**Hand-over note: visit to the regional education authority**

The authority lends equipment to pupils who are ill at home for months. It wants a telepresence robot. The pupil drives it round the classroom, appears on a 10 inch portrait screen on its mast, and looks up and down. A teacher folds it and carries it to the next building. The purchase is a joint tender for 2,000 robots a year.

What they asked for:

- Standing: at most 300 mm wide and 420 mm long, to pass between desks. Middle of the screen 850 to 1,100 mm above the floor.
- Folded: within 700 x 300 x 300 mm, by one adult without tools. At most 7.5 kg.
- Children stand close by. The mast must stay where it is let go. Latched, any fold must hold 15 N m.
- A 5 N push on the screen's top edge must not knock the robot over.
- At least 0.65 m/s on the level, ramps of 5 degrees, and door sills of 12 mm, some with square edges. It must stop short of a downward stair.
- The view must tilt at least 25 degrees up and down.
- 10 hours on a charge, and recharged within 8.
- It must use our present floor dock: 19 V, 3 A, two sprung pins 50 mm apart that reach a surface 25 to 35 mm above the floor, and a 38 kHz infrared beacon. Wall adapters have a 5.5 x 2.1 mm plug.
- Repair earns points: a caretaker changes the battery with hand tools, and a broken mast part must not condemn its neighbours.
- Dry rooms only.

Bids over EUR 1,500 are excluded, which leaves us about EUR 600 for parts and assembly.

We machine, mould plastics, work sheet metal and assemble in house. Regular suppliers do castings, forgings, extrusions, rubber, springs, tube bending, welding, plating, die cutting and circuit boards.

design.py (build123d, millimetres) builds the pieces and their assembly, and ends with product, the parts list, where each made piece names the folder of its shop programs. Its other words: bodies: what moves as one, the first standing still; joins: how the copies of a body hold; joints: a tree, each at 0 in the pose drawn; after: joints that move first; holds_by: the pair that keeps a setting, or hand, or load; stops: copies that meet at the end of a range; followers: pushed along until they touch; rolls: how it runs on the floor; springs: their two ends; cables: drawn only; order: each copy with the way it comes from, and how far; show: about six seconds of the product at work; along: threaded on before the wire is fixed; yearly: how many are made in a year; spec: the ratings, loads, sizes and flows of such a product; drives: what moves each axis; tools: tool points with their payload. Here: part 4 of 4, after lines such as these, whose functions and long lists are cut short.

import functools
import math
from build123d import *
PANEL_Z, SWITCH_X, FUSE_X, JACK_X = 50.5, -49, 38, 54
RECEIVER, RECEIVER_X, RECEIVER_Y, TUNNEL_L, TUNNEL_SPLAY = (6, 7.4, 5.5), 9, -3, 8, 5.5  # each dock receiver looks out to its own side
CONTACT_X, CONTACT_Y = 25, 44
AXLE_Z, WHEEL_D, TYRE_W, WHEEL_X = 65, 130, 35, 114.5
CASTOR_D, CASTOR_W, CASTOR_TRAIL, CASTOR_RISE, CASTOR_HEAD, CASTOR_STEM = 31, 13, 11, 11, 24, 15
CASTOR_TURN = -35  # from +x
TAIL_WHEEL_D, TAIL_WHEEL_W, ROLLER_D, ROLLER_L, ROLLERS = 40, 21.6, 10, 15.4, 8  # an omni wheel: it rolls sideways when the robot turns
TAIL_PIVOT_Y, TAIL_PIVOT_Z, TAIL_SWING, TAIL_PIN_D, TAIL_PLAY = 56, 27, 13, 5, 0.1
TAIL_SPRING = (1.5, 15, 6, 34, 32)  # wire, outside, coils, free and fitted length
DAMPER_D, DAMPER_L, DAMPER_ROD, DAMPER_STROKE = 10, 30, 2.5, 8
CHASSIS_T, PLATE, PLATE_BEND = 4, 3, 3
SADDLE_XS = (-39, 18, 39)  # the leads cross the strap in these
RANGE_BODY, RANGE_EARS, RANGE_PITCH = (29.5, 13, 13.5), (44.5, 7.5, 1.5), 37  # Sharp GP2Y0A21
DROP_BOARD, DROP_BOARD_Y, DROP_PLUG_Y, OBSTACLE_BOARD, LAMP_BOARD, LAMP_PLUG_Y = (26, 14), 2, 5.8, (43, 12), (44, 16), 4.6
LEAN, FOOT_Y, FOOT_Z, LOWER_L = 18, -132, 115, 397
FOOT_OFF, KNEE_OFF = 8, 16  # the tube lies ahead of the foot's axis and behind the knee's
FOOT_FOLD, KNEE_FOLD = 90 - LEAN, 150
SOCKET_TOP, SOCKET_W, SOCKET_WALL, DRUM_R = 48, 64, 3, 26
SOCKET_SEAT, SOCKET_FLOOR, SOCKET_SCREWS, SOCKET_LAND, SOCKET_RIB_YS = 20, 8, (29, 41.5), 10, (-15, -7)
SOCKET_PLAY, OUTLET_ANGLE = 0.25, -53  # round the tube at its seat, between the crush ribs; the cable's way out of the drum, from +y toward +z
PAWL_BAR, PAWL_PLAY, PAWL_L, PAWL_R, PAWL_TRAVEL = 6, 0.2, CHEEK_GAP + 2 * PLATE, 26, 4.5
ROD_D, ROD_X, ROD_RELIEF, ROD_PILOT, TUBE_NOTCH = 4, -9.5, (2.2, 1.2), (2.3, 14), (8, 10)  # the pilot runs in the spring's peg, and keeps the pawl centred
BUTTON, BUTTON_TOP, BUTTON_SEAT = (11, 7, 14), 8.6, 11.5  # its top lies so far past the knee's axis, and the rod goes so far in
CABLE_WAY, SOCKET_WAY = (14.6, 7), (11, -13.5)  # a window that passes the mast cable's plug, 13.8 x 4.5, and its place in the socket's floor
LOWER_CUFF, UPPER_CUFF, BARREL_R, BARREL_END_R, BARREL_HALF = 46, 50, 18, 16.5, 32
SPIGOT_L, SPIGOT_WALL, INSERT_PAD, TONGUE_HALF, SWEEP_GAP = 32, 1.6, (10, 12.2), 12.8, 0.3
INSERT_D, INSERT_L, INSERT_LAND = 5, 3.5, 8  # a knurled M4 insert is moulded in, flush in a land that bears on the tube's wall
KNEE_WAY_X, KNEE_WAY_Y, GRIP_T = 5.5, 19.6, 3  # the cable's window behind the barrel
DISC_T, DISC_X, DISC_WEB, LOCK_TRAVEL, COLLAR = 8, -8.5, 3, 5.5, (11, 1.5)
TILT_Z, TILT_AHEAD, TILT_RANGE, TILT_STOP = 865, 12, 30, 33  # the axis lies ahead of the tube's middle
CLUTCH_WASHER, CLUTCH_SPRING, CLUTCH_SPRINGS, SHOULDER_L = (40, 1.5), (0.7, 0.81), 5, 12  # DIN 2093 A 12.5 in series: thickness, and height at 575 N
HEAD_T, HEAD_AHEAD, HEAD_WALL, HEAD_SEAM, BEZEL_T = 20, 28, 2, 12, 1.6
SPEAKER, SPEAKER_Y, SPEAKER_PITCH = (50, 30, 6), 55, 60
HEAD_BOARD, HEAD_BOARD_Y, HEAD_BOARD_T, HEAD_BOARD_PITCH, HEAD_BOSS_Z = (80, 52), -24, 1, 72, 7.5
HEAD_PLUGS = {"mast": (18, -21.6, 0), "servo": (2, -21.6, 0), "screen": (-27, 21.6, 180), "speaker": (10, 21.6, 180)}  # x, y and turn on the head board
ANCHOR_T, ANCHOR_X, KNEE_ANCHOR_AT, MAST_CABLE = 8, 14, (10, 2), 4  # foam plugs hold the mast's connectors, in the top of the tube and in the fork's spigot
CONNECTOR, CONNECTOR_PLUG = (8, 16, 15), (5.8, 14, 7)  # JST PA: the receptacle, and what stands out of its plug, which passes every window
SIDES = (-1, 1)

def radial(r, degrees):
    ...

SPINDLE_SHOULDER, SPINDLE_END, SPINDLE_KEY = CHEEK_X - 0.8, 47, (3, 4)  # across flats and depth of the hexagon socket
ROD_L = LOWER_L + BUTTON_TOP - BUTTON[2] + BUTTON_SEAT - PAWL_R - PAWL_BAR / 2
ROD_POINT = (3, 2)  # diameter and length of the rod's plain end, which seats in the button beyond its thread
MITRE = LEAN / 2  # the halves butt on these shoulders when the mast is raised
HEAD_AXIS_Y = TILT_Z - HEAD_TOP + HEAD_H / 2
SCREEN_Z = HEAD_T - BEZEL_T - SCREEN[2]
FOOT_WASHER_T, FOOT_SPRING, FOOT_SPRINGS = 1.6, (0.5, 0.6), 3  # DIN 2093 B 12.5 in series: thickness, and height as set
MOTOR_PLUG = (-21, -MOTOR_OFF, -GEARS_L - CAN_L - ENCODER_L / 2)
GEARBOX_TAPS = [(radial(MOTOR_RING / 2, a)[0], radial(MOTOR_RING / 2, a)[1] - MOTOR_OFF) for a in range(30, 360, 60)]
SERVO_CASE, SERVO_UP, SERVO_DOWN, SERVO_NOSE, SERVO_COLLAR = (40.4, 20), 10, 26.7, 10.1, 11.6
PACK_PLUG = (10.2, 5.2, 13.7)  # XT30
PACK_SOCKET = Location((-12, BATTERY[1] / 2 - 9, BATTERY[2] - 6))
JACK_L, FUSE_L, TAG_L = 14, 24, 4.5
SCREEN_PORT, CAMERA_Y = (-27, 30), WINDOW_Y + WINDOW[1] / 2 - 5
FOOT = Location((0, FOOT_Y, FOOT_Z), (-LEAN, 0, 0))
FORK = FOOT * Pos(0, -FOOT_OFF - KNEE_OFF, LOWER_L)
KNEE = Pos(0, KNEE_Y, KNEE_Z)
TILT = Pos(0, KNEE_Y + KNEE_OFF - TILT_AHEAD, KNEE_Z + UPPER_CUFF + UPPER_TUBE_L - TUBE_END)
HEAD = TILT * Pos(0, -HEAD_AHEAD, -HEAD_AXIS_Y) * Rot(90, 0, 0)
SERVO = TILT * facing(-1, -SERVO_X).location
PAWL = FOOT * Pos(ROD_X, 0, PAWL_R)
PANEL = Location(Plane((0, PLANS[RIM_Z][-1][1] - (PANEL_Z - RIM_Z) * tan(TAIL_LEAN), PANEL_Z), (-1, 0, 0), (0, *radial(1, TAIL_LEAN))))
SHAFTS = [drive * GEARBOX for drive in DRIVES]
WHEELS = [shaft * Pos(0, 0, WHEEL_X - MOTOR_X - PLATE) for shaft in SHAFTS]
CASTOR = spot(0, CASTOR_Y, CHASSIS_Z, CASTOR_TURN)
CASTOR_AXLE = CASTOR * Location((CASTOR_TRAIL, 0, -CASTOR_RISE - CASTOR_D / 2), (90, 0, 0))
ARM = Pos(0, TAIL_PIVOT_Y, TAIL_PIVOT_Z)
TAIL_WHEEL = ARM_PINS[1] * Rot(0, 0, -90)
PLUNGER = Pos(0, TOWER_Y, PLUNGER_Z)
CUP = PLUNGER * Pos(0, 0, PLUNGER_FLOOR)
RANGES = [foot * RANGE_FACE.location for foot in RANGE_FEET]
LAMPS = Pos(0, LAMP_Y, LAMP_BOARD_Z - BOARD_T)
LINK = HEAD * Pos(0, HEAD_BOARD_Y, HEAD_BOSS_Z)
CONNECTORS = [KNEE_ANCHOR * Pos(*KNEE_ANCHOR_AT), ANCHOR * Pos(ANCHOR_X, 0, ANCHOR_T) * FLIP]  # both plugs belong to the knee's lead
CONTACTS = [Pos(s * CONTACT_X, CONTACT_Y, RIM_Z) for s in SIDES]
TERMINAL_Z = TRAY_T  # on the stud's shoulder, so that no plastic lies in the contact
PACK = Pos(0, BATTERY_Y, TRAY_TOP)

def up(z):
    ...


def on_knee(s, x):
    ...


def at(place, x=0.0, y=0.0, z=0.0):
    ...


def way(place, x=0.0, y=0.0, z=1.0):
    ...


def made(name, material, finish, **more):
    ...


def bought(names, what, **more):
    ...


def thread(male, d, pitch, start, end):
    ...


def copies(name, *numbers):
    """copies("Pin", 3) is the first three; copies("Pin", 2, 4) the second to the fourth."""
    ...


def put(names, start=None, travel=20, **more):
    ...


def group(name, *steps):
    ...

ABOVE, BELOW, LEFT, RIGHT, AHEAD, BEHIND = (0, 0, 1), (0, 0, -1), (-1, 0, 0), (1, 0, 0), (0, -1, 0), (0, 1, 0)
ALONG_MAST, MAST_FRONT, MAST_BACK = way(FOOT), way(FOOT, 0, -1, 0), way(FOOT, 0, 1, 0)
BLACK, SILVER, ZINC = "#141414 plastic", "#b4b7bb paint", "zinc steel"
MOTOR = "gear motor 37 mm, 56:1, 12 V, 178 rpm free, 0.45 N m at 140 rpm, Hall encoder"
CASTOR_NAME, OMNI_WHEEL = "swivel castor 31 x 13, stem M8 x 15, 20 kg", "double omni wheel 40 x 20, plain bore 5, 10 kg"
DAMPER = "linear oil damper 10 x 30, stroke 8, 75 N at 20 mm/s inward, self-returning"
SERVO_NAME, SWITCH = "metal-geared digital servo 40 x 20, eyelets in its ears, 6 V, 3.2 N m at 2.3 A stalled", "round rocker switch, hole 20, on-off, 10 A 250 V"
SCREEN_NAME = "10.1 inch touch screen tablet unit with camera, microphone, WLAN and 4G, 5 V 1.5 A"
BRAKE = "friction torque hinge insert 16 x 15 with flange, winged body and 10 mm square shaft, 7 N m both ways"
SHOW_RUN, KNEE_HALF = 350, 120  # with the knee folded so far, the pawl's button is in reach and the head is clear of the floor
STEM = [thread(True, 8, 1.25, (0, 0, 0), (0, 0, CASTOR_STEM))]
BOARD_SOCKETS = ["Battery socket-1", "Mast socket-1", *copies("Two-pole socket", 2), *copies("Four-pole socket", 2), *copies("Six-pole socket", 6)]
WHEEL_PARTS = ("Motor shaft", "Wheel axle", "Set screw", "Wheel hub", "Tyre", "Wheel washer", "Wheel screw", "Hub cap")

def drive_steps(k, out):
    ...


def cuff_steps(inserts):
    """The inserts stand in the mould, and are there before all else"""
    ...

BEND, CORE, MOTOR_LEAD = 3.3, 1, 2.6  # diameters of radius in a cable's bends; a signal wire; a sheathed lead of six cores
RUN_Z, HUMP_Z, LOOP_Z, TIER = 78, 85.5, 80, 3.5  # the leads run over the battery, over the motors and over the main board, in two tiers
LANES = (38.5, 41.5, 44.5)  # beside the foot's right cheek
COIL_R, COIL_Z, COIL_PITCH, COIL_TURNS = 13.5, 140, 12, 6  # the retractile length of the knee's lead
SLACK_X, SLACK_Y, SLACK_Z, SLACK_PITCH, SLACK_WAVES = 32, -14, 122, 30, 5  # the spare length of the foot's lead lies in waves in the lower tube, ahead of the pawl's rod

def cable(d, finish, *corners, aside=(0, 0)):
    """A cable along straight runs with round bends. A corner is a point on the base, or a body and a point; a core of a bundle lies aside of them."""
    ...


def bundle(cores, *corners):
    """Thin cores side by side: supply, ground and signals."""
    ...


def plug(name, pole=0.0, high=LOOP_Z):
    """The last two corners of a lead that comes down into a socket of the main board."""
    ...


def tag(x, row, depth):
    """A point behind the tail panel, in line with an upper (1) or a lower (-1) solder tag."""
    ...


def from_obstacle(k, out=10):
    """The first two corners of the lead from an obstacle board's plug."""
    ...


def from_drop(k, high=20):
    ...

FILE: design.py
def from_range(k):
    return [tuple(at(RANGES[k], 0, RANGE_BODY[1] / 2 + y, 2.5)) for y in (6, 14)]


def aft(x, tier, name, pole, early=4):
    """A lead's way along the side of the mast's foot, through a saddle and over a motor to its socket."""
    run, hump = RUN_Z + tier * TIER, HUMP_Z + tier * TIER
    above, end = plug(name, pole, hump)
    return (x, -106, run), (x, -48, run), (x, -28, hump), (x, above[1] - early, hump), above, end


def from_pack(pole, high):
    """A lead from the pack's plug, with a loop that lets the pack come out under the tray."""
    x, y, z = at(PACK * PACK_SOCKET, pole, 0, PACK_PLUG[2])
    return (x, y, z), (x, y, high), (-66, -52, high), (-66, -32, high), (-26, -32, high), (-26, 40, high)


def on(body, place, *points):
    return [(body, at(place, *p)) for p in points]


RED, DARK, GREY = "red rubber", "black rubber", "grey rubber"
OUTLET, WAY_Y = OUTLET_ANGLE + LEAN, KNEE_WAY_Y + CABLE_WAY[1] / 2
ROUND_HUB = [(DRUM_R + 14, OUTLET), (15.8, OUTLET), (15.5, -94), (15.4, -151.2)]  # radius and angle of the corners of the cable's way through the drum
RETRACTILE = [(x, KNEE_OFF + y, COIL_Z + k * COIL_PITCH / 4) for k in range(4 * COIL_TURNS + 1) for x, y in [radial(COIL_R * math.sqrt(2), 90 * k)]]
SLACK = [(SIDES[k % 2] * SLACK_X, SLACK_Y, SLACK_Z + k * SLACK_PITCH) for k in range(SLACK_WAVES)]
PLUG_END, RECEPTACLE_END = (ANCHOR_T + CONNECTOR[2]) / 2 + CONNECTOR_PLUG[2], (ANCHOR_T - CONNECTOR[2]) / 2
# Rails. Pack, 11.1 V: through the 7.5 A fuse to the charger's output, and on through the main switch (10 A) to the two bridges; 1 mm2 leads, 7.4 A with all drives at their limits.
#   Adapter, 19 V 3 A from the jack or the dock contacts: a diode each to the charger, 12.6 V 2 A, which fills the pack in 6 hours with the switch on or off. It reaches no bridge.
#     Ahead of its diode, each of the two has a divider to the controller, which so knows that it is docked, and keeps both bridges off while the jack is live.
#   System: the adapter if it is there, else the pack, through a transistor that the main switch opens. So the switch stops wheels, servo and screen, on the dock too.
#   5 V 3 A, a step-down converter on the main board: controller, encoders, sensors and lamps.
#   Mast: the system rail behind a 4 A fuse, 2.6 A at most with the servo stalled, on two cores of 0.2 mm2 each way; two more are the serial link.
#   5 V 3 A and 6 V 3 A, step-down converters on the head board: screen (1.5 A, with its USB) and amplifier; the servo (2.3 A stalled), whose pulse is timed there.
# Left and right motor: a DRV8871 bridge each, limited to 2.4 A, which also brakes it; power and Hall encoder in a six-core lead.
# Five drop sensors, two range sensors, four obstacle sensors, two dock receivers and three lamps: the controller's inputs and outputs, a harness for each socket.
CABLES = [
    cable(2, RED, *from_pack(2.5, 91), (26, 84, 91), (46, 114, 86), (FUSE_X, 115, tag(0, 1, 36)[2]), tag(FUSE_X, 1, FUSE_L + TAG_L)),
    cable(2, DARK, *from_pack(-2.5, 88.5), *plug("battery", 0, 88.5)),
    cable(2, RED, tag(FUSE_X, -1, FUSE_L + TAG_L), (FUSE_X, 113.5, 47.5), (FUSE_X - 4, 113.5, 68), (SWITCH_X + 16, 113.5, 68), (SWITCH_X - 1.2, 114, 47), tag(SWITCH_X - 1.2, -1, 22)),
    cable(1.4, RED, tag(SWITCH_X + 1.2, -1, 22), tag(SWITCH_X + 1.2, -1, 30), (SWITCH_X + 5, 119, LOOP_Z), *plug("battery", 3.96)),
    cable(2, RED, tag(SWITCH_X - 1.2, 1, 22), tag(SWITCH_X - 1.2, 1, 31), (SWITCH_X - 3, 119, LOOP_Z), *plug("battery", -3.96)),
    cable(1.4, RED, tag(JACK_X, 1, JACK_L + TAG_L), tag(JACK_X, 1, 25), (JACK_X, 130, 86), (-36, 130, 86), *plug("jack", -1.25, 86)),
    cable(1.4, DARK, tag(JACK_X, -1, JACK_L + TAG_L), tag(JACK_X, -1, 29), (JACK_X, 127.5, 88), (-33, 127.5, 88), *plug("jack", 1.25, 88)),
    cable(1.4, RED, *on("base", CONTACTS[0], (0, -13, TERMINAL_Z + 2), (0, -18, TERMINAL_Z + 2)), (-CONTACT_X, 28, LOOP_Z - 4), *plug("dock", -1.25, LOOP_Z - 4)),
    cable(1.4, DARK, *on("base", CONTACTS[1], (0, -13, TERMINAL_Z + 2), (0, -19, TERMINAL_Z + 2)), (CONTACT_X, 28.5, 54.5), (-32, 28.5, 54.5), (-32, 28, LOOP_Z), *plug("dock", 1.25)),
    *(cable(MOTOR_LEAD, GREY, tuple(at(place, MOTOR_PLUG[0] + 2, MOTOR_PLUG[1] + s * 7.5, MOTOR_PLUG[2] - PLATE)), *plug(name, 0, AXLE_Z + 19)) for place, s, name in zip(SHAFTS, SIDES, ("left motor", "right motor"))),
    *bundle(4, *from_drop(0, 8.6), (0, -176, 53), (-14, -164, 58), (-40, -162, 60), (-40, -122, 66), *aft(-40, 0, "left drop", 0)),
    *(core for s, k, name, pole in ((-1, 1, "left drop", -5), (1, 3, "right drop", -3)) for core in bundle(4, *from_drop(k), (s * 86, -80, 72), (s * 86, -30, 84), (s * 86, 30, 84), (s * 71, 46, 84), *plug(name, pole, 84))),
    *(core for s, k, name, pole in ((-1, 2, "left drop", 5), (1, 4, "right drop", 3)) for core in bundle(4, *from_drop(k), (s * 80, 78, LOOP_Z), *plug(name, pole))),
    *bundle(4, *from_obstacle(1), (-30, -163, 68), (LANES[0], -162, 68), *aft(LANES[0], 0, "obstacle", 5)),
    *bundle(4, *from_obstacle(0, 28), (12, -166, 63), (LANES[1], -165, 63), *aft(LANES[1], 0, "obstacle", 0)),
    *bundle(4, *from_obstacle(2), (LANES[2] + 2, -134, 66), *aft(LANES[2], 0, "obstacle", -5)),
    *bundle(3, *from_range(0), (-14, -184, 87), (-6, -166, 85), (LANES[1], -165, 85), *aft(LANES[1], 1, "range", -1.5, 8)),
    *bundle(3, *from_range(1), (LANES[2] + 1, -164, 88), *aft(LANES[2], 1, "range", 3, 16)),
    *bundle(4, *from_obstacle(3, 5), (4, 122, LOOP_Z + 2), *plug("tail", 0, LOOP_Z + 2)),
    *(core for s in SIDES for core in bundle(3, *on("base", PANEL, *[(-s * RECEIVER_X, RECEIVER_Y, -TUNNEL_L - z) for z in (RECEIVER[2] + 3, 11)]), (s * 14.2, 124, 48), (s * 14.2, 120, LOOP_Z - 3), *plug("tail", s * 5, LOOP_Z - 3))),
    # The lamps' lead has a loop that lets the shell be lifted
    *bundle(4, *on("base", LAMPS, (0, LAMP_PLUG_Y, -4.3), (0, LAMP_PLUG_Y, -13)), (-46, -163, 90), (-46, -120, 90), (-46, -120, 80), (-42, -161, 80), (LANES[0], -161, 80), *aft(LANES[0], 1, "lamps", 0)),
    # Three finished six-core leads climb the mast, so that each is laid, and changed, with its own joint. The foot's lead hangs in a loop under the drum;
    # its spare 90 lets the receptacle come out of the tube's top, to be plugged under the knee
    cable(MAST_CABLE, DARK, *plug("mast", 0, 87)[::-1], (31, -26, 87), (SADDLE_XS[1], -52, 81), (SADDLE_XS[1], -80, 81), (25, -150, 81), (20, -150, 52), (SOCKET_WAY[0], -107, 52),
          *on("lower mast", FOOT, *[(SOCKET_WAY[0], *radial(*corner)) for corner in ROUND_HUB], (*SOCKET_WAY, SLACK_Z - SLACK_PITCH), *SLACK),
          *on("lower mast", CONNECTORS[0], (0, 0, RECEPTACLE_END - 45), (0, 0, RECEPTACLE_END))),
    # The knee's lead is held in the fork. Folding, the knee lays it on the tongue's barrel, at five diameters' radius, and draws 52 from the retractile length, which takes it back again
    cable(MAST_CABLE, DARK, *on("lower mast", CONNECTORS[0], (0, 0, PLUG_END), (0, 0, PLUG_END + 5)), *on("lower mast", FORK, (KNEE_WAY_X, WAY_Y, -30), (KNEE_WAY_X, WAY_Y, GRIP_T + 2.2)),
          *on("upper mast", KNEE, (KNEE_WAY_X, WAY_Y + 0.5, UPPER_CUFF + SPIGOT_L), (RETRACTILE[0][0], KNEE_OFF, COIL_Z - 20), *RETRACTILE),
          *on("upper mast", CONNECTORS[1], (0, 0, PLUG_END + 15), (0, 0, PLUG_END))),
    # The head's lead
    cable(MAST_CABLE, DARK, *on("upper mast", CONNECTORS[1], (0, 0, RECEPTACLE_END), (0, 0, RECEPTACLE_END - 3)), *on("upper mast", TILT, (HEAD_PLUGS["mast"][0], TILT_AHEAD, -10)),
          *on("head", HEAD, *[(HEAD_PLUGS["mast"][0], y, 5.3) for y in (HEAD_AXIS_Y + 12, HEAD_BOARD_Y - HEAD_BOARD[1] / 2 + 1)])),
    *(cable(1.2, finish, *on("upper mast", SERVO, *[(-SERVO_NOSE - out, 0, 2.6 - SERVO_DOWN - k) for out in (0, 5)]),
            *on("head", HEAD, (13.4 + k, HEAD_AXIS_Y + 10, 5), (13.4 + k, HEAD_AXIS_Y + 30, 5), *[(HEAD_PLUGS["servo"][0] + k, y, 6) for y in (HEAD_AXIS_Y + 50, HEAD_BOARD_Y - HEAD_BOARD[1] / 2 + 1)]))
      for k, finish in ((-1.3, DARK), (0, RED), (1.3, GREY))),
    cable(2.4, DARK, *on("head", LINK, *[(HEAD_PLUGS["screen"][0], HEAD_BOARD[1] / 2 + y, -1.5) for y in (-1, 10)]), *on("head", HEAD * up(SCREEN_Z) * Pos(*SCREEN_PORT), (26, -18, -3.5), (26, 0, -2.5), (3.5, 0, -2.5))),
    *(cable(1.2, finish, *on("head", HEAD, *[(HEAD_PLUGS["speaker"][0] + k, y, 6.5) for y in (HEAD_BOARD_Y + HEAD_BOARD[1] / 2 - 1, SPEAKER_Y - SPEAKER[1] / 2)])) for k, finish in ((-1, RED), (1, DARK))),
]

product = {
    "name": "Folding telepresence robot",
    "yearly": 2000,
    "pieces": {
        **made("Tray", "ABS", BLACK),
        **made("Top shell", "ABS", SILVER),
        **made("Nose band", "PC", BLACK),  # a grade that passes infrared
        **made("Tail panel", "ABS", BLACK),  # opaque to infrared
        **made("Battery cover", "ABS", BLACK),
        **made("Tail guide", "acetal (POM)", BLACK),
        **made("Tail plunger", "PA6", BLACK),
        **made("Tail arm", "steel DC01", ZINC),
        **made("Tail spring", "spring steel", "steel"),
        **made("Range bracket", "steel DC01", ZINC),
        **made("Chassis", "mild steel S235", ZINC),
        **made("Motor bracket", "mild steel S235", ZINC),
        **made("Bearing housing", "aluminium 6061-T6", "aluminium"),
        **made("Wheel axle", "free-cutting steel 11SMnPb30", "blackened steel"),
        **made("Wheel hub", "ABS", "#8d9094 plastic"),
        **made("Tyre", "TPU", "#161616 rubber"),
        **made("Hub cap", "ABS", BLACK),
        **made("Battery pad", "foam", "dark grey foam"),  # drawn free; the strap squeezes it by a third
        **made("Battery strap", "galvanised steel DX51D", ZINC),
        **made("Main board", "FR4", "green"),
        **made("Drop board", "FR4", "green"),
        **made("Obstacle board", "FR4", "green"),
        **made("Lamp board", "FR4", "green"),
        **made("Head board", "FR4", "green"),
        **made("Charging contact", "brass C360", "nickel"),
        **made("Foot cheek", "mild steel S235", "blackened steel"),
        **made("Left foot cheek", "mild steel S235", "blackened steel"),
        **made("Foot spindle", "free-cutting steel 11SMnPb30", "blackened steel", threads=[thread(True, 6, 1, (0, 0, SPINDLE_SHOULDER + 2), (0, 0, SPINDLE_END))]),
        **made("Foot lining", "cork", "cork"),
        **made("Pawl", "mild steel S235", "blackened steel", threads=[thread(False, 3, 0.5, (ROD_X, 0, PAWL_BAR / 2), (ROD_X, 0, -PAWL_BAR / 2))]),
        **made("Pawl rod", "free-cutting steel 11SMnPb30", "blackened steel", threads=[thread(True, 3, 0.5, (0, 0, -ROD_RELIEF[1]), (0, 0, -PAWL_BAR)), thread(True, 4, 0.7, (0, 0, ROD_L - BUTTON_SEAT - 1), (0, 0, ROD_L - ROD_POINT[1] - 0.5))]),
        **made("Pawl button", "ABS", BLACK, threads=[thread(False, 4, 0.7, (0, 0, 0), (0, 0, BUTTON_SEAT - ROD_POINT[1]))]),
        **made("Pawl spring", "spring steel", "steel"),
        **made("Socket", "PA6-GF30", BLACK),
        **made("Lower tube", "aluminium 6063-T6", "#c4c5c7 anodised aluminium"),
        **made("Upper tube", "aluminium 6063-T6", "#c4c5c7 anodised aluminium"),
        **made("Knee fork", "PA6-GF30", BLACK),
        **made("Knee tongue", "PA6-GF30", BLACK),
        **made("Cable grip", "rubber EPDM", "black rubber"),
        **made("Cable anchor", "foam", "dark grey foam"),
        **made("Knee anchor", "foam", "dark grey foam"),
        **made("Knee driver", "mild steel S235", "blackened steel"),
        **made("Knee pin", "free-cutting steel 11SMnPb30", "blackened steel"),
        **made("Lock disc", "zinc", "zinc"),
        **made("Lock spring", "spring steel", "steel"),
        **made("Lock guide", "acetal (POM)", BLACK),
        **made("Knee knob", "ABS", BLACK),
        **made("Knee cap", "ABS", BLACK),
        **made("Neck left", "PC-ABS", BLACK),
        **made("Neck right", "PC-ABS", BLACK),
        **made("Tilt shaft", "free-cutting steel 11SMnPb30", "blackened steel"),
        **made("Tilt pin", "free-cutting steel 11SMnPb30", "blackened steel"),
        **made("Clutch lining", "phenolic laminate", "#5a3a1e plastic"),
        **made("Tilt bracket", "steel DC01", "#141414 paint"),
        **made("Head back", "PC-ABS", BLACK),
        **made("Head rim", "PC-ABS", BLACK),
        **made("Screen cushion", "foam", "dark grey foam"),
        **bought("Gear motor", MOTOR, material="steel", finish=ZINC, grams=170, threads=[thread(False, 3, 0.5, (x, y, 0), (x, y, -3.8)) for x, y in GEARBOX_TAPS]),
        **bought("Motor shaft", MOTOR, material="steel", finish="steel", grams=7),
        **bought("Bearing outer ring, Bearing inner ring", "BEARING 6901"),
        **bought("Circlip", "bore circlip DIN 472 24 x 1.2, groove 25.2 x 1.3", material="spring steel", finish="blackened steel", grams=1.4, flexible=True),
        **bought("Castor head", CASTOR_NAME, material="steel", finish=ZINC, grams=18, threads=STEM),
        **bought("Castor fork", CASTOR_NAME, material="steel", finish=ZINC, grams=18),
        **bought("Castor wheel", CASTOR_NAME, material="polyurethane", finish="#1a1412 plastic", grams=9),
        **bought("Castor rim", CASTOR_NAME, material="steel", finish="chrome", grams=1.2),
        **bought("Tail wheel", OMNI_WHEEL, material="acetal", finish=BLACK, grams=14),
        **bought("Tail roller", OMNI_WHEEL, material="polyurethane", finish=BLACK, grams=1.1),
        **bought("Tail pin", "headed pin 5 x 28.5 with a groove for an E-clip 4, grip 26.3", material="steel", finish=ZINC, grams=4.8),
        **bought("Damper body", DAMPER, material="acetal", finish="grey plastic", grams=3),
        **bought("Damper rod", DAMPER, material="steel", finish="chrome", grams=0.6),
        **bought("Battery", "lithium-ion battery pack 3S3P 18650, 11.1 V 10.5 Ah, with protection board, thermistor and XT30 socket", material="cells in a PVC sleeve", finish="#1f5fc4 plastic", grams=460),
        **bought("Battery plug", "XT30 connector plug, 2 poles, 15 A", material="pa6", finish="yellow plastic", grams=1),
        **bought("Switch body", SWITCH, material="pa6", finish=BLACK, grams=4.1),
        **bought("Switch rocker", SWITCH, material="pc", finish=BLACK, grams=1.6),
        **bought("Fuse holder", "panel fuse holder 5 x 20, M12, with 7.5 A fuse", material="pa6", finish=BLACK, grams=6, threads=[thread(True, 12, 1, (0, 0, 0), (0, 0, -12))]),
        **bought("Jack", "two-pole DC power jack 5.5 x 2.1, M12 neck, 24 V 3 A", material="pa6", finish=BLACK, grams=2.4, threads=[thread(True, 12, 1, (0, 0, 0), (0, 0, -JACK_L))]),
        **bought("Panel nut", "panel nut M12 x 1", material="brass", finish="nickel", grams=1.5, threads=[thread(False, 12, 1, (0, 0, 0), (0, 0, 3))]),
        **bought("Dock receiver", "infrared receiver module 38 kHz, 5 V", material="epoxy", finish=BLACK, grams=0.4),
        **bought("Ring terminal", "crimp ring terminal M4, 0.5-1.5 mm2", material="copper", finish="tin", grams=0.7),
        **bought("Wire saddle", "self-adhesive wire saddle 14 x 12", material="pa6", finish="white plastic", grams=0.7),
        **bought("Battery socket", "JST VH connector, 3 poles, 10 A, header with plug", material="pa6", finish="white plastic", grams=1.8),
        **bought("Mast socket", "JST PH connector, 6 poles, 2 A each, header with plug", material="pa6", finish="white plastic", grams=0.6),
        **bought("Mast connector", "JST PA wire-to-wire connector, 6 poles, 3 A each, receptacle with latching plug", material="pa6", finish="white plastic", grams=1.6),
        **bought("Two-pole socket", "JST XH connector, 2 poles, 3 A, header with plug", material="pa6", finish="white plastic", grams=0.4),
        **bought("Four-pole socket", "JST XH connector, 4 poles, 3 A, header with plug", material="pa6", finish="white plastic", grams=0.7),
        **bought("Six-pole socket", "JST XH connector, 6 poles, 3 A, header with plug", material="pa6", finish="white plastic", grams=1),
        **bought("Lamp", "LED 3", finish="white plastic"),
        **bought("Range sensor", "infrared distance sensor module GP2Y0A21YK0F, 100 to 800 mm, 5 V 30 mA", material="abs", finish=BLACK, grams=3.6),
        **bought("Foot bush, Knee bush", "flanged plain bush 8 x 10 x 5.5, flange 15, plastic", material="filled pa6 with solid lubricant", finish="dark grey plastic", grams=0.35),
        **bought("Tilt bush", "flanged plain bush 10 x 12 x 7, flange 18, plastic", material="filled pa6 with solid lubricant", finish="dark grey plastic", grams=0.55),
        **bought("Knee brake body", BRAKE, material="steel", finish=ZINC, grams=17),
        **bought("Knee brake shaft", BRAKE, material="steel", finish="steel", grams=14),
        **bought("Clutch spring", "Belleville spring washer 12.5 x 6.2 x 0.7, 1 high when free, 660 N", material="spring steel", finish="blackened steel", grams=0.5),
        **bought("Foot spring", "Belleville spring washer 12.5 x 6.2 x 0.5, 0.85 high when free, 293 N", material="spring steel", finish="blackened steel", grams=0.36),
        **bought("Clutch screw", "socket shoulder screw M5, shoulder 6 x 12", material="steel", finish="blackened steel", grams=6.4, threads=[thread(True, 5, 0.8, (0, 0, -SHOULDER_L), (0, 0, -SHOULDER_L - 9.5))]),
        **bought("Clutch washer", "mudguard washer M6, 40 x 1.5", material="steel", finish="blackened steel", grams=14.4),  # it also keeps fingers from the stop
        **bought("Foot washer", "large washer ISO 7093 M6, 18 x 1.6", material="steel", finish=ZINC, grams=2.8),
        **bought("Socket washer", "large washer ISO 7093 M4, 12 x 1", material="steel", finish="blackened steel", grams=0.77),
        **bought("Wheel washer", "large washer ISO 7093 M5, 15 x 1.2", material="steel", finish=ZINC, grams=1.5),
        **bought("Servo case", SERVO_NAME, material="pa6, glass-filled", finish=BLACK, grams=58.8),
        **bought("Servo output", SERVO_NAME, material="steel", finish="steel", grams=1.2),
        **bought("Screen unit", SCREEN_NAME, material="electronics", finish="#030303 gloss paint", grams=520),  # its face is dark glass
        **bought("Speaker", "boxed loudspeaker 50 x 30, 8 ohm, 2 W", material="abs", finish=BLACK, grams=14),
        **bought("Shell screw, Chassis screw", "TAPPING 3.5x13"),
        **bought("Neck screw", "TAPPING 3.5x6.5", finish="blackened steel"),
        **bought("Servo screw, Neck bolt, Yoke screw", "TAPPING 2.9x9.5"),
        **bought("Sensor screw, Lamp screw, Head inner screw", "TAPPING 2.2x6.5"),
        **bought("Cap screw", "TAPPING 2.2x6.5", finish="blackened steel"),
        **bought("Guide screw, Head screw", "TAPPING 2.2x9.5"),
        **bought("Motor screw", "ISO10642 M3x6"),
        **bought("Set screw", "ISO4026 M3x5"),
        **bought("Housing screw, Strap screw, Board screw, Cover screw, Tail guide screw, Range screw, Range bracket screw", "ISO7380 M3x6"),
        **bought("Bracket screw, Foot bolt", "ISO7380 M4x8", finish=ZINC),
        **bought("Socket screw", "ISO7380 M4x8", finish="blackened steel"),
        **bought("Side screw", "ISO7380 M4x6", finish=ZINC),
        **bought("Front screw", "ISO7380 M4x6", finish="blackened steel"),
        **bought("Wheel screw", "ISO7380 M5x10"),
        **bought("Tilt screw", "ISO7380 M6x12", finish="blackened steel"),
        **bought("Foot nut", "ISO7040 M6"),
        **bought("Castor nut", "ISO7040 M8"),
        **bought("Contact washer", "ISO7089 M4"),
        **bought("Contact nut", "ISO10511 M4"),
        **bought("Standoff", "STANDOFF M3x16"),
        **bought("Cuff insert", f"INSERT M4x{INSERT_L}"),
        **bought("Knob insert", "INSERT M5x6"),
        **bought("Socket nut", "CLINCH M4"),
        **bought("Foot clip", "DIN6799 6"),
        **bought("Tail clip", "DIN6799 4"),
        **bought("Bumper", "FOOT 8x3", finish="black rubber"),
    },
    # Thread locker goes on the set screws, the motor, housing, wheel, socket and tilt screws, the rod's end in the pawl and the knob, but not on the rod's end in the button, which must come apart; it is not among the joins
    "bodies": {
        "base": ["Chassis-1"],
        "left wheel": [f"{name}-1" for name in WHEEL_PARTS] + copies("Bearing inner ring", 2),
        "right wheel": [f"{name}-2" for name in WHEEL_PARTS] + copies("Bearing inner ring", 3, 4),
        "castor fork": ["Castor fork-1"],
        "castor wheel": ["Castor wheel-1", *copies("Castor rim", 2)],
        "tail arm": ["Tail arm-1", *copies("Tail pin", 2), *copies("Tail clip", 2)],
        "tail wheel": ["Tail wheel-1", *copies("Tail roller", ROLLERS)],  # the rollers turn on their pins too
        "tail plunger": ["Tail plunger-1", "Tail spring-1", "Damper rod-1"],
        "rocker": ["Switch rocker-1"],
        "pawl": ["Pawl-1", "Pawl rod-1", "Pawl button-1"],
        "lower mast": ["Socket-1", "Lower tube-1", "Knee fork-1", "Lock guide-1", "Knee cap-1", "Knee brake body-1", "Cable grip-1", "Pawl spring-1", "Lock spring-1", "Front screw-1", *copies("Foot bush", 2), *copies("Socket screw", 2),
                       "Knee anchor-1", "Mast connector-1", *copies("Socket nut", 2), *copies("Socket washer", 2), *copies("Guide screw", 2), *copies("Cap screw", 2), *copies("Cuff insert", 3), *copies("Side screw", 2)],
        "lock": ["Knee pin-1", "Lock disc-1", "Knee knob-1", "Knob insert-1"],
        "upper mast": ["Knee tongue-1", "Upper tube-1", "Neck left-1", "Neck right-1", "Neck bolt-1", "Servo case-1", "Front screw-2", "Knee bush-1", "Knee brake shaft-1", "Cable anchor-1", *copies("Cuff insert", 4, 6),
                       "Knee driver-1", "Mast connector-2", *copies("Side screw", 3, 4), *copies("Neck screw", 2), *copies("Servo screw", 4), *copies("Tilt bush", 2)],
        "head": ["Servo output-1", "Tilt bracket-1", "Head back-1", "Head rim-1", "Speaker-1", "Head board-1", "Screen unit-1",
                 "Tilt shaft-1", "Clutch lining-1", "Clutch screw-1", "Tilt pin-1", "Tilt screw-1", *copies("Clutch washer", 2), *copies("Clutch spring", CLUTCH_SPRINGS),
                 *(c for name in ("Yoke screw", "Head inner screw", "Screen cushion", "Head screw") for c in copies(name, 4))],
    },
    "joins": [
        *([f"{a}-{k}", f"{b}-{k}", how] for k in (1, 2) for a, b, how in (("Tyre", "Wheel hub", "overmould"), ("Hub cap", "Wheel hub", "snap"))),
        *([f"Bearing outer ring-{n}", f"Bearing housing-{(n + 1) // 2}", "press"] for n in range(1, 5)),  # between a shoulder and a circlip
        *([c, "Chassis-1", "press"] for c in copies("Standoff", 4)),  # they clinch themselves into the plate
        *([c, "Main board-1", "solder"] for c in BOARD_SOCKETS),
        *([c, "Lamp board-1", "solder"] for c in copies("Lamp", 3)),
        *([c, "Tail panel-1", "glue"] for c in copies("Dock receiver", 2)),
        # Every bush is shut in by its flange. It is sold oversize, and drawn as it is once pressed in
        *([c, "Socket-1", "press"] for c in copies("Foot bush", 2)),
        ["Knee bush-1", "Knee tongue-1", "press"],
        ["Tilt bush-1", "Neck left-1", "press"],
        ["Tilt bush-2", "Neck right-1", "press"],
        *(["Knee fork-1", c, "overmould"] for c in copies("Cuff insert", 3)),
        *(["Knee tongue-1", c, "overmould"] for c in copies("Cuff insert", 4, 6)),
        *([c, "Head back-1", "glue"] for c in copies("Screen cushion", 4)),
        *([c, "Battery strap-1", "glue"] for c in copies("Wire saddle", 3)),
        ["Foot lining-1", "Left foot cheek-1", "glue"],  # hot melt, as under the clutch's lining: it lets go when warmed
        ["Foot lining-2", "Foot cheek-1", "glue"],
        *([c, "Top shell-1", "glue"] for c in copies("Bumper", 2)),
        *([c, "Lower tube-1", "press"] for c in copies("Socket nut", 2)),
        # The tubes are pressed over crush ribs, dry, and then screwed
        ["Lower tube-1", "Socket-1", "press"],
        ["Knee fork-1", "Lower tube-1", "press"],
        ["Knee tongue-1", "Upper tube-1", "press"],
        ["Knee brake body-1", "Knee fork-1", "press"],  # its knurl centres it, and its wings take the torque
        ["Damper body-1", "Tail guide-1", "press"],
        ["Cable grip-1", "Knee fork-1", "press"],
        ["Cable anchor-1", "Upper tube-1", "press"],
        ["Knee anchor-1", "Knee fork-1", "press"],
        ["Mast connector-1", "Knee anchor-1", "press"],
        ["Mast connector-2", "Cable anchor-1", "press"],
        ["Clutch lining-1", "Tilt shaft-1", "glue"],
        *([c, "Tray-1", "press"] for c in copies("Charging contact", 2)),
        ["Switch body-1", "Tail panel-1", "snap"],
        ["Battery pad-1", "Battery strap-1", "glue"],
        ["Battery plug-1", "Battery-1", "press"],  # held by its sprung contacts
        ["Lock disc-1", "Knee pin-1", "press"],  # the spring holds it on the collar, through which the knob pulls
        ["Knee knob-1", "Knob insert-1", "overmould"],
    ],
    "joints": [
        {"name": "left wheel", "type": "hinge", "on": "base", "moves": "left wheel", "at": at(WHEELS[0]), "axis": RIGHT},
        {"name": "right wheel", "type": "hinge", "on": "base", "moves": "right wheel", "at": at(WHEELS[1]), "axis": RIGHT},
        {"name": "castor swivel", "type": "hinge", "on": "base", "moves": "castor fork", "at": at(CASTOR), "axis": ABOVE},
        {"name": "castor roll", "type": "hinge", "on": "castor fork", "moves": "castor wheel", "at": at(CASTOR_AXLE), "axis": way(CASTOR_AXLE)},
        {"name": "tail lift", "type": "hinge", "on": "base", "moves": "tail arm", "at": at(ARM), "axis": RIGHT, "range": [0, TAIL_SWING]},
        {"name": "tail roll", "type": "hinge", "on": "tail arm", "moves": "tail wheel", "at": at(TAIL_WHEEL), "axis": RIGHT},
        {"name": "tail plunger", "type": "slide", "on": "base", "moves": "tail plunger", "at": at(PLUNGER), "axis": ABOVE, "range": [0, DAMPER_STROKE]},
        {"name": "main switch", "type": "hinge", "on": "base", "moves": "rocker", "at": at(PANEL, -SWITCH_X), "axis": RIGHT, "range": [0, 20], "holds_by": ["Switch rocker-1", "Switch body-1"]},
        # The knee folds first, because only that uncovers the pawl's button; its cartridge and the foot's linings hold the mast wherever it is let go
        {"name": "foot fold", "type": "hinge", "on": "base", "moves": "lower mast", "at": at(FOOT), "axis": LEFT, "range": [0, FOOT_FOLD],
         "after": {"knee lock": LOCK_TRAVEL, "knee fold": KNEE_HALF, "pawl": PAWL_TRAVEL}, "holds_by": ["Pawl-1", "Foot cheek-1"]},
        {"name": "pawl", "type": "slide", "on": "lower mast", "moves": "pawl", "at": at(PAWL), "axis": way(FOOT, 0, 0, -1), "range": [0, PAWL_TRAVEL], "after": {"knee lock": LOCK_TRAVEL, "knee fold": KNEE_HALF}},
        {"name": "knee lock", "type": "slide", "on": "lower mast", "moves": "lock", "at": at(FORK), "axis": LEFT, "range": [0, LOCK_TRAVEL]},
        # While the foot is raised, the head clears the floor in the last 8 degrees only if it looks up
        {"name": "knee fold", "type": "hinge", "on": "lower mast", "moves": "upper mast", "at": at(KNEE), "axis": RIGHT, "range": [0, KNEE_FOLD],
         "after": {"knee lock": LOCK_TRAVEL, "head tilt": -TILT_RANGE}, "holds_by": ["Lock disc-1", "Knee tongue-1"]},
        {"name": "head tilt", "type": "hinge", "on": "upper mast", "moves": "head", "at": at(TILT), "axis": RIGHT, "range": [-TILT_RANGE, TILT_RANGE]},
    ],
    "stops": [
        *({"joint": "tail lift", "at": end, "between": ["Tail arm-1", "Tail guide-1"]} for end in (0, TAIL_SWING)),
        *({"joint": "pawl", "at": end, "between": ["Pawl-1", "Socket-1"]} for end in (0, PAWL_TRAVEL)),
        *({"joint": "foot fold", "at": end, "between": ["Pawl-1", "Foot cheek-1"]} for end in (0, FOOT_FOLD)),
        {"joint": "knee lock", "at": 0, "between": ["Lock disc-1", "Knee tongue-1"]},
        {"joint": "knee lock", "at": LOCK_TRAVEL, "between": ["Lock disc-1", "Lock guide-1"]},
        {"joint": "knee fold", "at": 0, "between": ["Knee tongue-1", "Knee fork-1"]},
        {"joint": "knee fold", "at": KNEE_FOLD, "between": ["Knee tongue-1", "Knee fork-1"]},
    ],
    "followers": [{"joint": "tail plunger", "between": ["Tail plunger-1", "Tail arm-1"], "toward": -1}],
    "springs": [
        {"copy": "Tail spring-1", "from": ["base", at(CUP, z=TAIL_SPRING[4])], "to": ["tail plunger", at(CUP)]},
        {"copy": "Pawl spring-1", "from": ["lower mast", at(FOOT, ROD_X, 0, SOCKET_FLOOR)], "to": ["pawl", at(PAWL, z=-PAWL_BAR / 2)]},
        {"copy": "Lock spring-1", "from": ["lower mast", at(on_knee(-1, BARREL_HALF))], "to": ["lock", at(on_knee(-1, DISC_WEB - DISC_X))]},
    ],
    "drives": [
        # Only the tyres brake, and braking moves load from them to the castor: from 0.73 m/s the robot skids 190 on a floor of friction 0.4, and 220 at 0.3, after 40 of the sensors' delay.
        # It goes so fast only while both range sensors see the floor, 330 ahead, and the screen unit's accelerometer finds it level. Else, and in reverse, 0.2 m/s, from which it skids 15,
        # or 40 down a 5 degree ramp. The controller starts it at 0.8 m/s2, half of what would lift the nose
        {"joint": "left wheel", "by": ["Gear motor-1", "Motor shaft-1"], "rated": 0.4, "peak": 1.2, "speed": 643},
        {"joint": "right wheel", "by": ["Gear motor-2", "Motor shaft-2"], "rated": 0.4, "peak": 1.2, "speed": 643},
        # The clutch slips at the peak, three times the head's weight. The screen unit's accelerometer reads the true tilt; after a slip the servo drives the head against a lug and so finds its zero again
        {"joint": "head tilt", "by": ["Servo case-1", "Servo output-1"], "rated": 1, "peak": 2, "speed": 30},
    ],
    "tools": [{"on": "Screen unit-1", "at": at(HEAD, 0, CAMERA_Y, HEAD_T), "payload_kg": 0}],  # the camera; the head carries nothing but itself
    "rolls": {"along": AHEAD, "wheels": [["left wheel", "Tyre-1"], ["right wheel", "Tyre-2"]]},
    "cables": CABLES,
    "order": [
        *drive_steps(1, LEFT),
        *drive_steps(2, RIGHT),
        group("left cheek", put("Left foot cheek-1"), put("Foot lining-1", RIGHT)),
        group("right cheek", put("Foot cheek-1"), put("Foot lining-2", LEFT)),
        group("lower tube", put("Lower tube-1"), put(copies("Socket nut", 2), path=[[3 * v for v in MAST_FRONT], [-30 * v for v in ALONG_MAST]])),  # squeezed in over a horn
        # The foot's lead goes down through the open socket and round its hub before tube and right cheek are put on
        group("foot", put("Socket-1"), put("Foot bush-1", LEFT), put("Foot bush-2", RIGHT), put("Pawl spring-1", ALONG_MAST, 50), put("Pawl-1", RIGHT, 80), put("Pawl rod-1", ALONG_MAST, 40),
              put("Pawl button-1", ALONG_MAST), put("@lower tube", ALONG_MAST, LOWER_L), put(copies("Socket washer", 2), MAST_BACK), put(copies("Socket screw", 2), MAST_BACK), put("@left cheek", LEFT), put("@right cheek", RIGHT),
              put("Foot spindle-1", LEFT, 90), put("Foot clip-1", ABOVE), *(put(name, RIGHT) for name in ("Foot washer-1", *copies("Foot spring", FOOT_SPRINGS), "Foot nut-1"))),
        group("tail guide", put("Tail guide-1"), put("Damper body-1, Damper rod-1", BELOW, 60)),
        group("tail arm", put("Tail arm-1"), put(["Tail wheel-1", *copies("Tail roller", ROLLERS)], BELOW, 40), put("Tail pin-2", RIGHT, 35), put("Tail clip-2", BELOW)),
        group("strap", put("Battery strap-1"), put("Battery pad-1", BELOW, 30), put(copies("Wire saddle", 3), ABOVE)),
        group("pack", put("Battery-1"), put("Battery plug-1", ABOVE)),
        *(group(f"range {k}", put(f"Range bracket-{k}"), put(f"Range sensor-{k}", way(place)), put(copies("Range screw", 2 * k - 1, 2 * k), way(place))) for k, place in enumerate(RANGES, 1)),
        group("chassis", put("Chassis-1"), put(copies("Standoff", 4), BELOW), put("Castor head-1, Castor fork-1, Castor wheel-1, Castor rim-1, Castor rim-2", BELOW), put("Castor nut-1", ABOVE),
              put("@tail guide", ABOVE, 30), put(copies("Tail guide screw", 4), ABOVE, 40),
              put("@drive 1", LEFT, 80), put("@drive 2", RIGHT, 80), put(copies("Bracket screw", 8), BELOW), put("@strap", ABOVE, 50), put(copies("Strap screw", 2), ABOVE, 50),
              put("@range 1", ABOVE, 50), put("@range 2", ABOVE, 50), put(copies("Range bracket screw", 4), ABOVE, 50), put("@foot", ABOVE, 50), put(copies("Foot bolt", 4), ABOVE, 90)),
        group("panel", put("Tail panel-1"), put("Switch body-1, Switch rocker-1", way(PANEL), 30), put("Fuse holder-1, Jack-1", way(PANEL), 35),
              put(copies("Panel nut", 2) + copies("Dock receiver", 2), way(PANEL, 0, 0, -1), 30)),
        group("main board", put("Main board-1"), put(BOARD_SOCKETS, ABOVE)),
        group("lamps", put("Lamp board-1"), put(copies("Lamp", 3), ABOVE)),
        group("shell", put("Top shell-1"), put("@lamps", BELOW, 90), put(copies("Lamp screw", 2), BELOW, 80), put("Bumper-1", RIGHT), put("Bumper-2", LEFT)),
        group("tongue", put("Knee tongue-1"), *cuff_steps((4, 5, 6)), put("Knee bush-1", LEFT), put("Knee driver-1", RIGHT)),
        group("lock", put("Knee pin-1"), put("Lock disc-1", LEFT, 40)),

        group("knob", put("Knob insert-1"), put("Knee knob-1", LEFT)),  # the knob is moulded round its insert
        # The lower plug of the knee's lead goes down through the windows of tongue and fork; then the grip is slipped round the lead
        group("knee", put("Knee fork-1"), *cuff_steps((1, 2, 3)), put("Cable grip-1", ALONG_MAST), put("@tongue", (0, *radial(1, 90 - MITRE)), 45), put("@lock", LEFT, 60), put("Lock spring-1", LEFT, 40),
              put("Lock guide-1", LEFT, 30), put(copies("Guide screw", 2), LEFT), put("@knob", LEFT), put("Knee brake body-1, Knee brake shaft-1", RIGHT, 35), put("Knee cap-1", RIGHT), put(copies("Cap screw", 2), RIGHT)),
        *(group(f"connector {k}", put(name), put(f"Mast connector-{k}", way(place))) for k, name, place in zip((1, 2), ("Knee anchor-1", "Cable anchor-1"), CONNECTORS)),
        group("wired knee", put("@knee"), put("@connector 1", way(FOOT, 0, 0, -1), 30)),
        group("neck left", put("Neck left-1"), put("Tilt bush-1", LEFT), put("Servo case-1, Servo output-1", RIGHT, 40), put(copies("Servo screw", 4), RIGHT, 40)),
        group("neck right", put("Neck right-1"), put("Tilt bush-2", RIGHT)),
        group("clutch", put("Tilt shaft-1"), put("Clutch lining-1", LEFT)),
        group("head", put("Head back-1"), put("Tilt bracket-1", BEHIND), put(copies("Yoke screw", 4), BEHIND, 60)),
        put("Tray-1"),
        put(copies("Charging contact", 2), BELOW),
        put(copies("Ring terminal", 2), ABOVE),
        put(copies("Contact washer", 2), ABOVE),
        put(copies("Contact nut", 2), ABOVE),
        put(copies("Drop board", 5), ABOVE, 100),
        put(copies("Sensor screw", 10), ABOVE, 100),
        put(copies("Obstacle board", 4), ABOVE, 100),
        put(copies("Sensor screw", 11, 18), ABOVE, 100),
        put("Nose band-1", AHEAD, 70),
        put("@panel", BEHIND, 50),
        put("@chassis", ABOVE, 140),
        put(copies("Chassis screw", 4), ABOVE, 100),
        put("@main board", ABOVE, 80),
        put(copies("Board screw", 4), ABOVE, 80),  # all leads of the base, and the foot's, are plugged now
        *(put(name, out, 40) for k, out in ((1, LEFT), (2, RIGHT)) for name in (f"@wheel {k}", f"Wheel washer-{k}", f"Wheel screw-{k}", f"Hub cap-{k}")),
        put("Tail spring-1", BELOW, 60),
        put("Tail plunger-1", BELOW, 60),
        put("@tail arm", BELOW, 40),
        put("Tail pin-1", RIGHT, 35),
        put("Tail clip-1", BELOW),
        put("@shell", path=[[0, 0, 70], [LOWER_L * v for v in ALONG_MAST]]),
        put(copies("Shell screw", 6), BELOW, 110),
        put("@pack", BELOW, 60),
        put("Battery cover-1", BELOW),
        put(copies("Cover screw", 4), BELOW),
        put("@wired knee", ALONG_MAST, 100),  # the foot's lead is drawn up and latched to the knee's first
        put("Front screw-1", MAST_FRONT),
        put("Side screw-1", LEFT),
        put("Side screw-2", RIGHT),
        put("Upper tube-1", ABOVE, 45),  # the knee's lead is drawn up through it, and latched to the head's
        put("Front screw-2", AHEAD),
        put("Side screw-3", LEFT),
        put("Side screw-4", RIGHT),
        put("@connector 2", ABOVE, 35),
        put("@neck left", LEFT, 50),
        put("Neck screw-1", LEFT),
        put("@neck right", RIGHT, 50),  # the head's lead and the servo's lie in its slot
        put("Neck screw-2, Neck bolt-1", RIGHT, 50),
        put("@clutch", LEFT),
        put("Tilt pin-1", RIGHT),
        put("@head", AHEAD, 50),  # both pivots are pushed in by their 0.3 of end float while the ears pass
        put("Clutch washer-2", RIGHT),
        put("Tilt screw-1", RIGHT),
        *(put(name, LEFT) for name in ("Clutch washer-1", *copies("Clutch spring", CLUTCH_SPRINGS))),
        put("Clutch screw-1", LEFT, 30),
        put(["Speaker-1", "Head board-1", *copies("Screen cushion", 4)], AHEAD),
        put(copies("Head inner screw", 4), AHEAD),
        put("Screen unit-1", AHEAD),
        put("Head rim-1", AHEAD),
        put(copies("Head screw", 4), BEHIND),
    ],
    "show": [
        {"move": {"castor swivel": 90 - CASTOR_TURN}, "seconds": 0.3},
        {"move": {"roll": SHOW_RUN, "castor roll": round(360 * SHOW_RUN / math.pi / CASTOR_D), "tail roll": round(360 * SHOW_RUN / math.pi / TAIL_WHEEL_D)}, "seconds": 1.2},
        {"move": {"head tilt": TILT_RANGE}, "seconds": 0.5},
        {"move": {"head tilt": -TILT_RANGE, "knee lock": LOCK_TRAVEL}, "seconds": 0.8},
        {"move": {"knee fold": KNEE_HALF}, "seconds": 0.8},
        {"move": {"pawl": PAWL_TRAVEL}, "seconds": 0.2},
        {"move": {"foot fold": FOOT_FOLD, "knee fold": KNEE_FOLD, "head tilt": 0}, "seconds": 0.9},
        {"move": {"pawl": 0}, "seconds": 0.2},
        {"move": {"pawl": PAWL_TRAVEL}, "seconds": 0.2},
        {"move": {"foot fold": 0, "knee fold": KNEE_HALF}, "seconds": 0.7},
        {"move": {"pawl": 0}, "seconds": 0.1},
        {"move": {"knee fold": 0}, "seconds": 0.7},
        {"move": {"knee lock": 0}, "seconds": 0.1},
    ],
    # Watts at the battery: screen 8.3, servo holding the head 1.6, controller and sensors 0.8, the wheels a tenth of the time 0.7; the pack holds 116 Wh.
    "spec": {"size": [270, 372, 1100], "grams": 6500, "volts": 11.1, "watts": 11.4, "run_hours": 10, "loads": [{"joint": "knee fold", "newton_metres": 15}, {"joint": "foot fold", "newton_metres": 15}]},
}
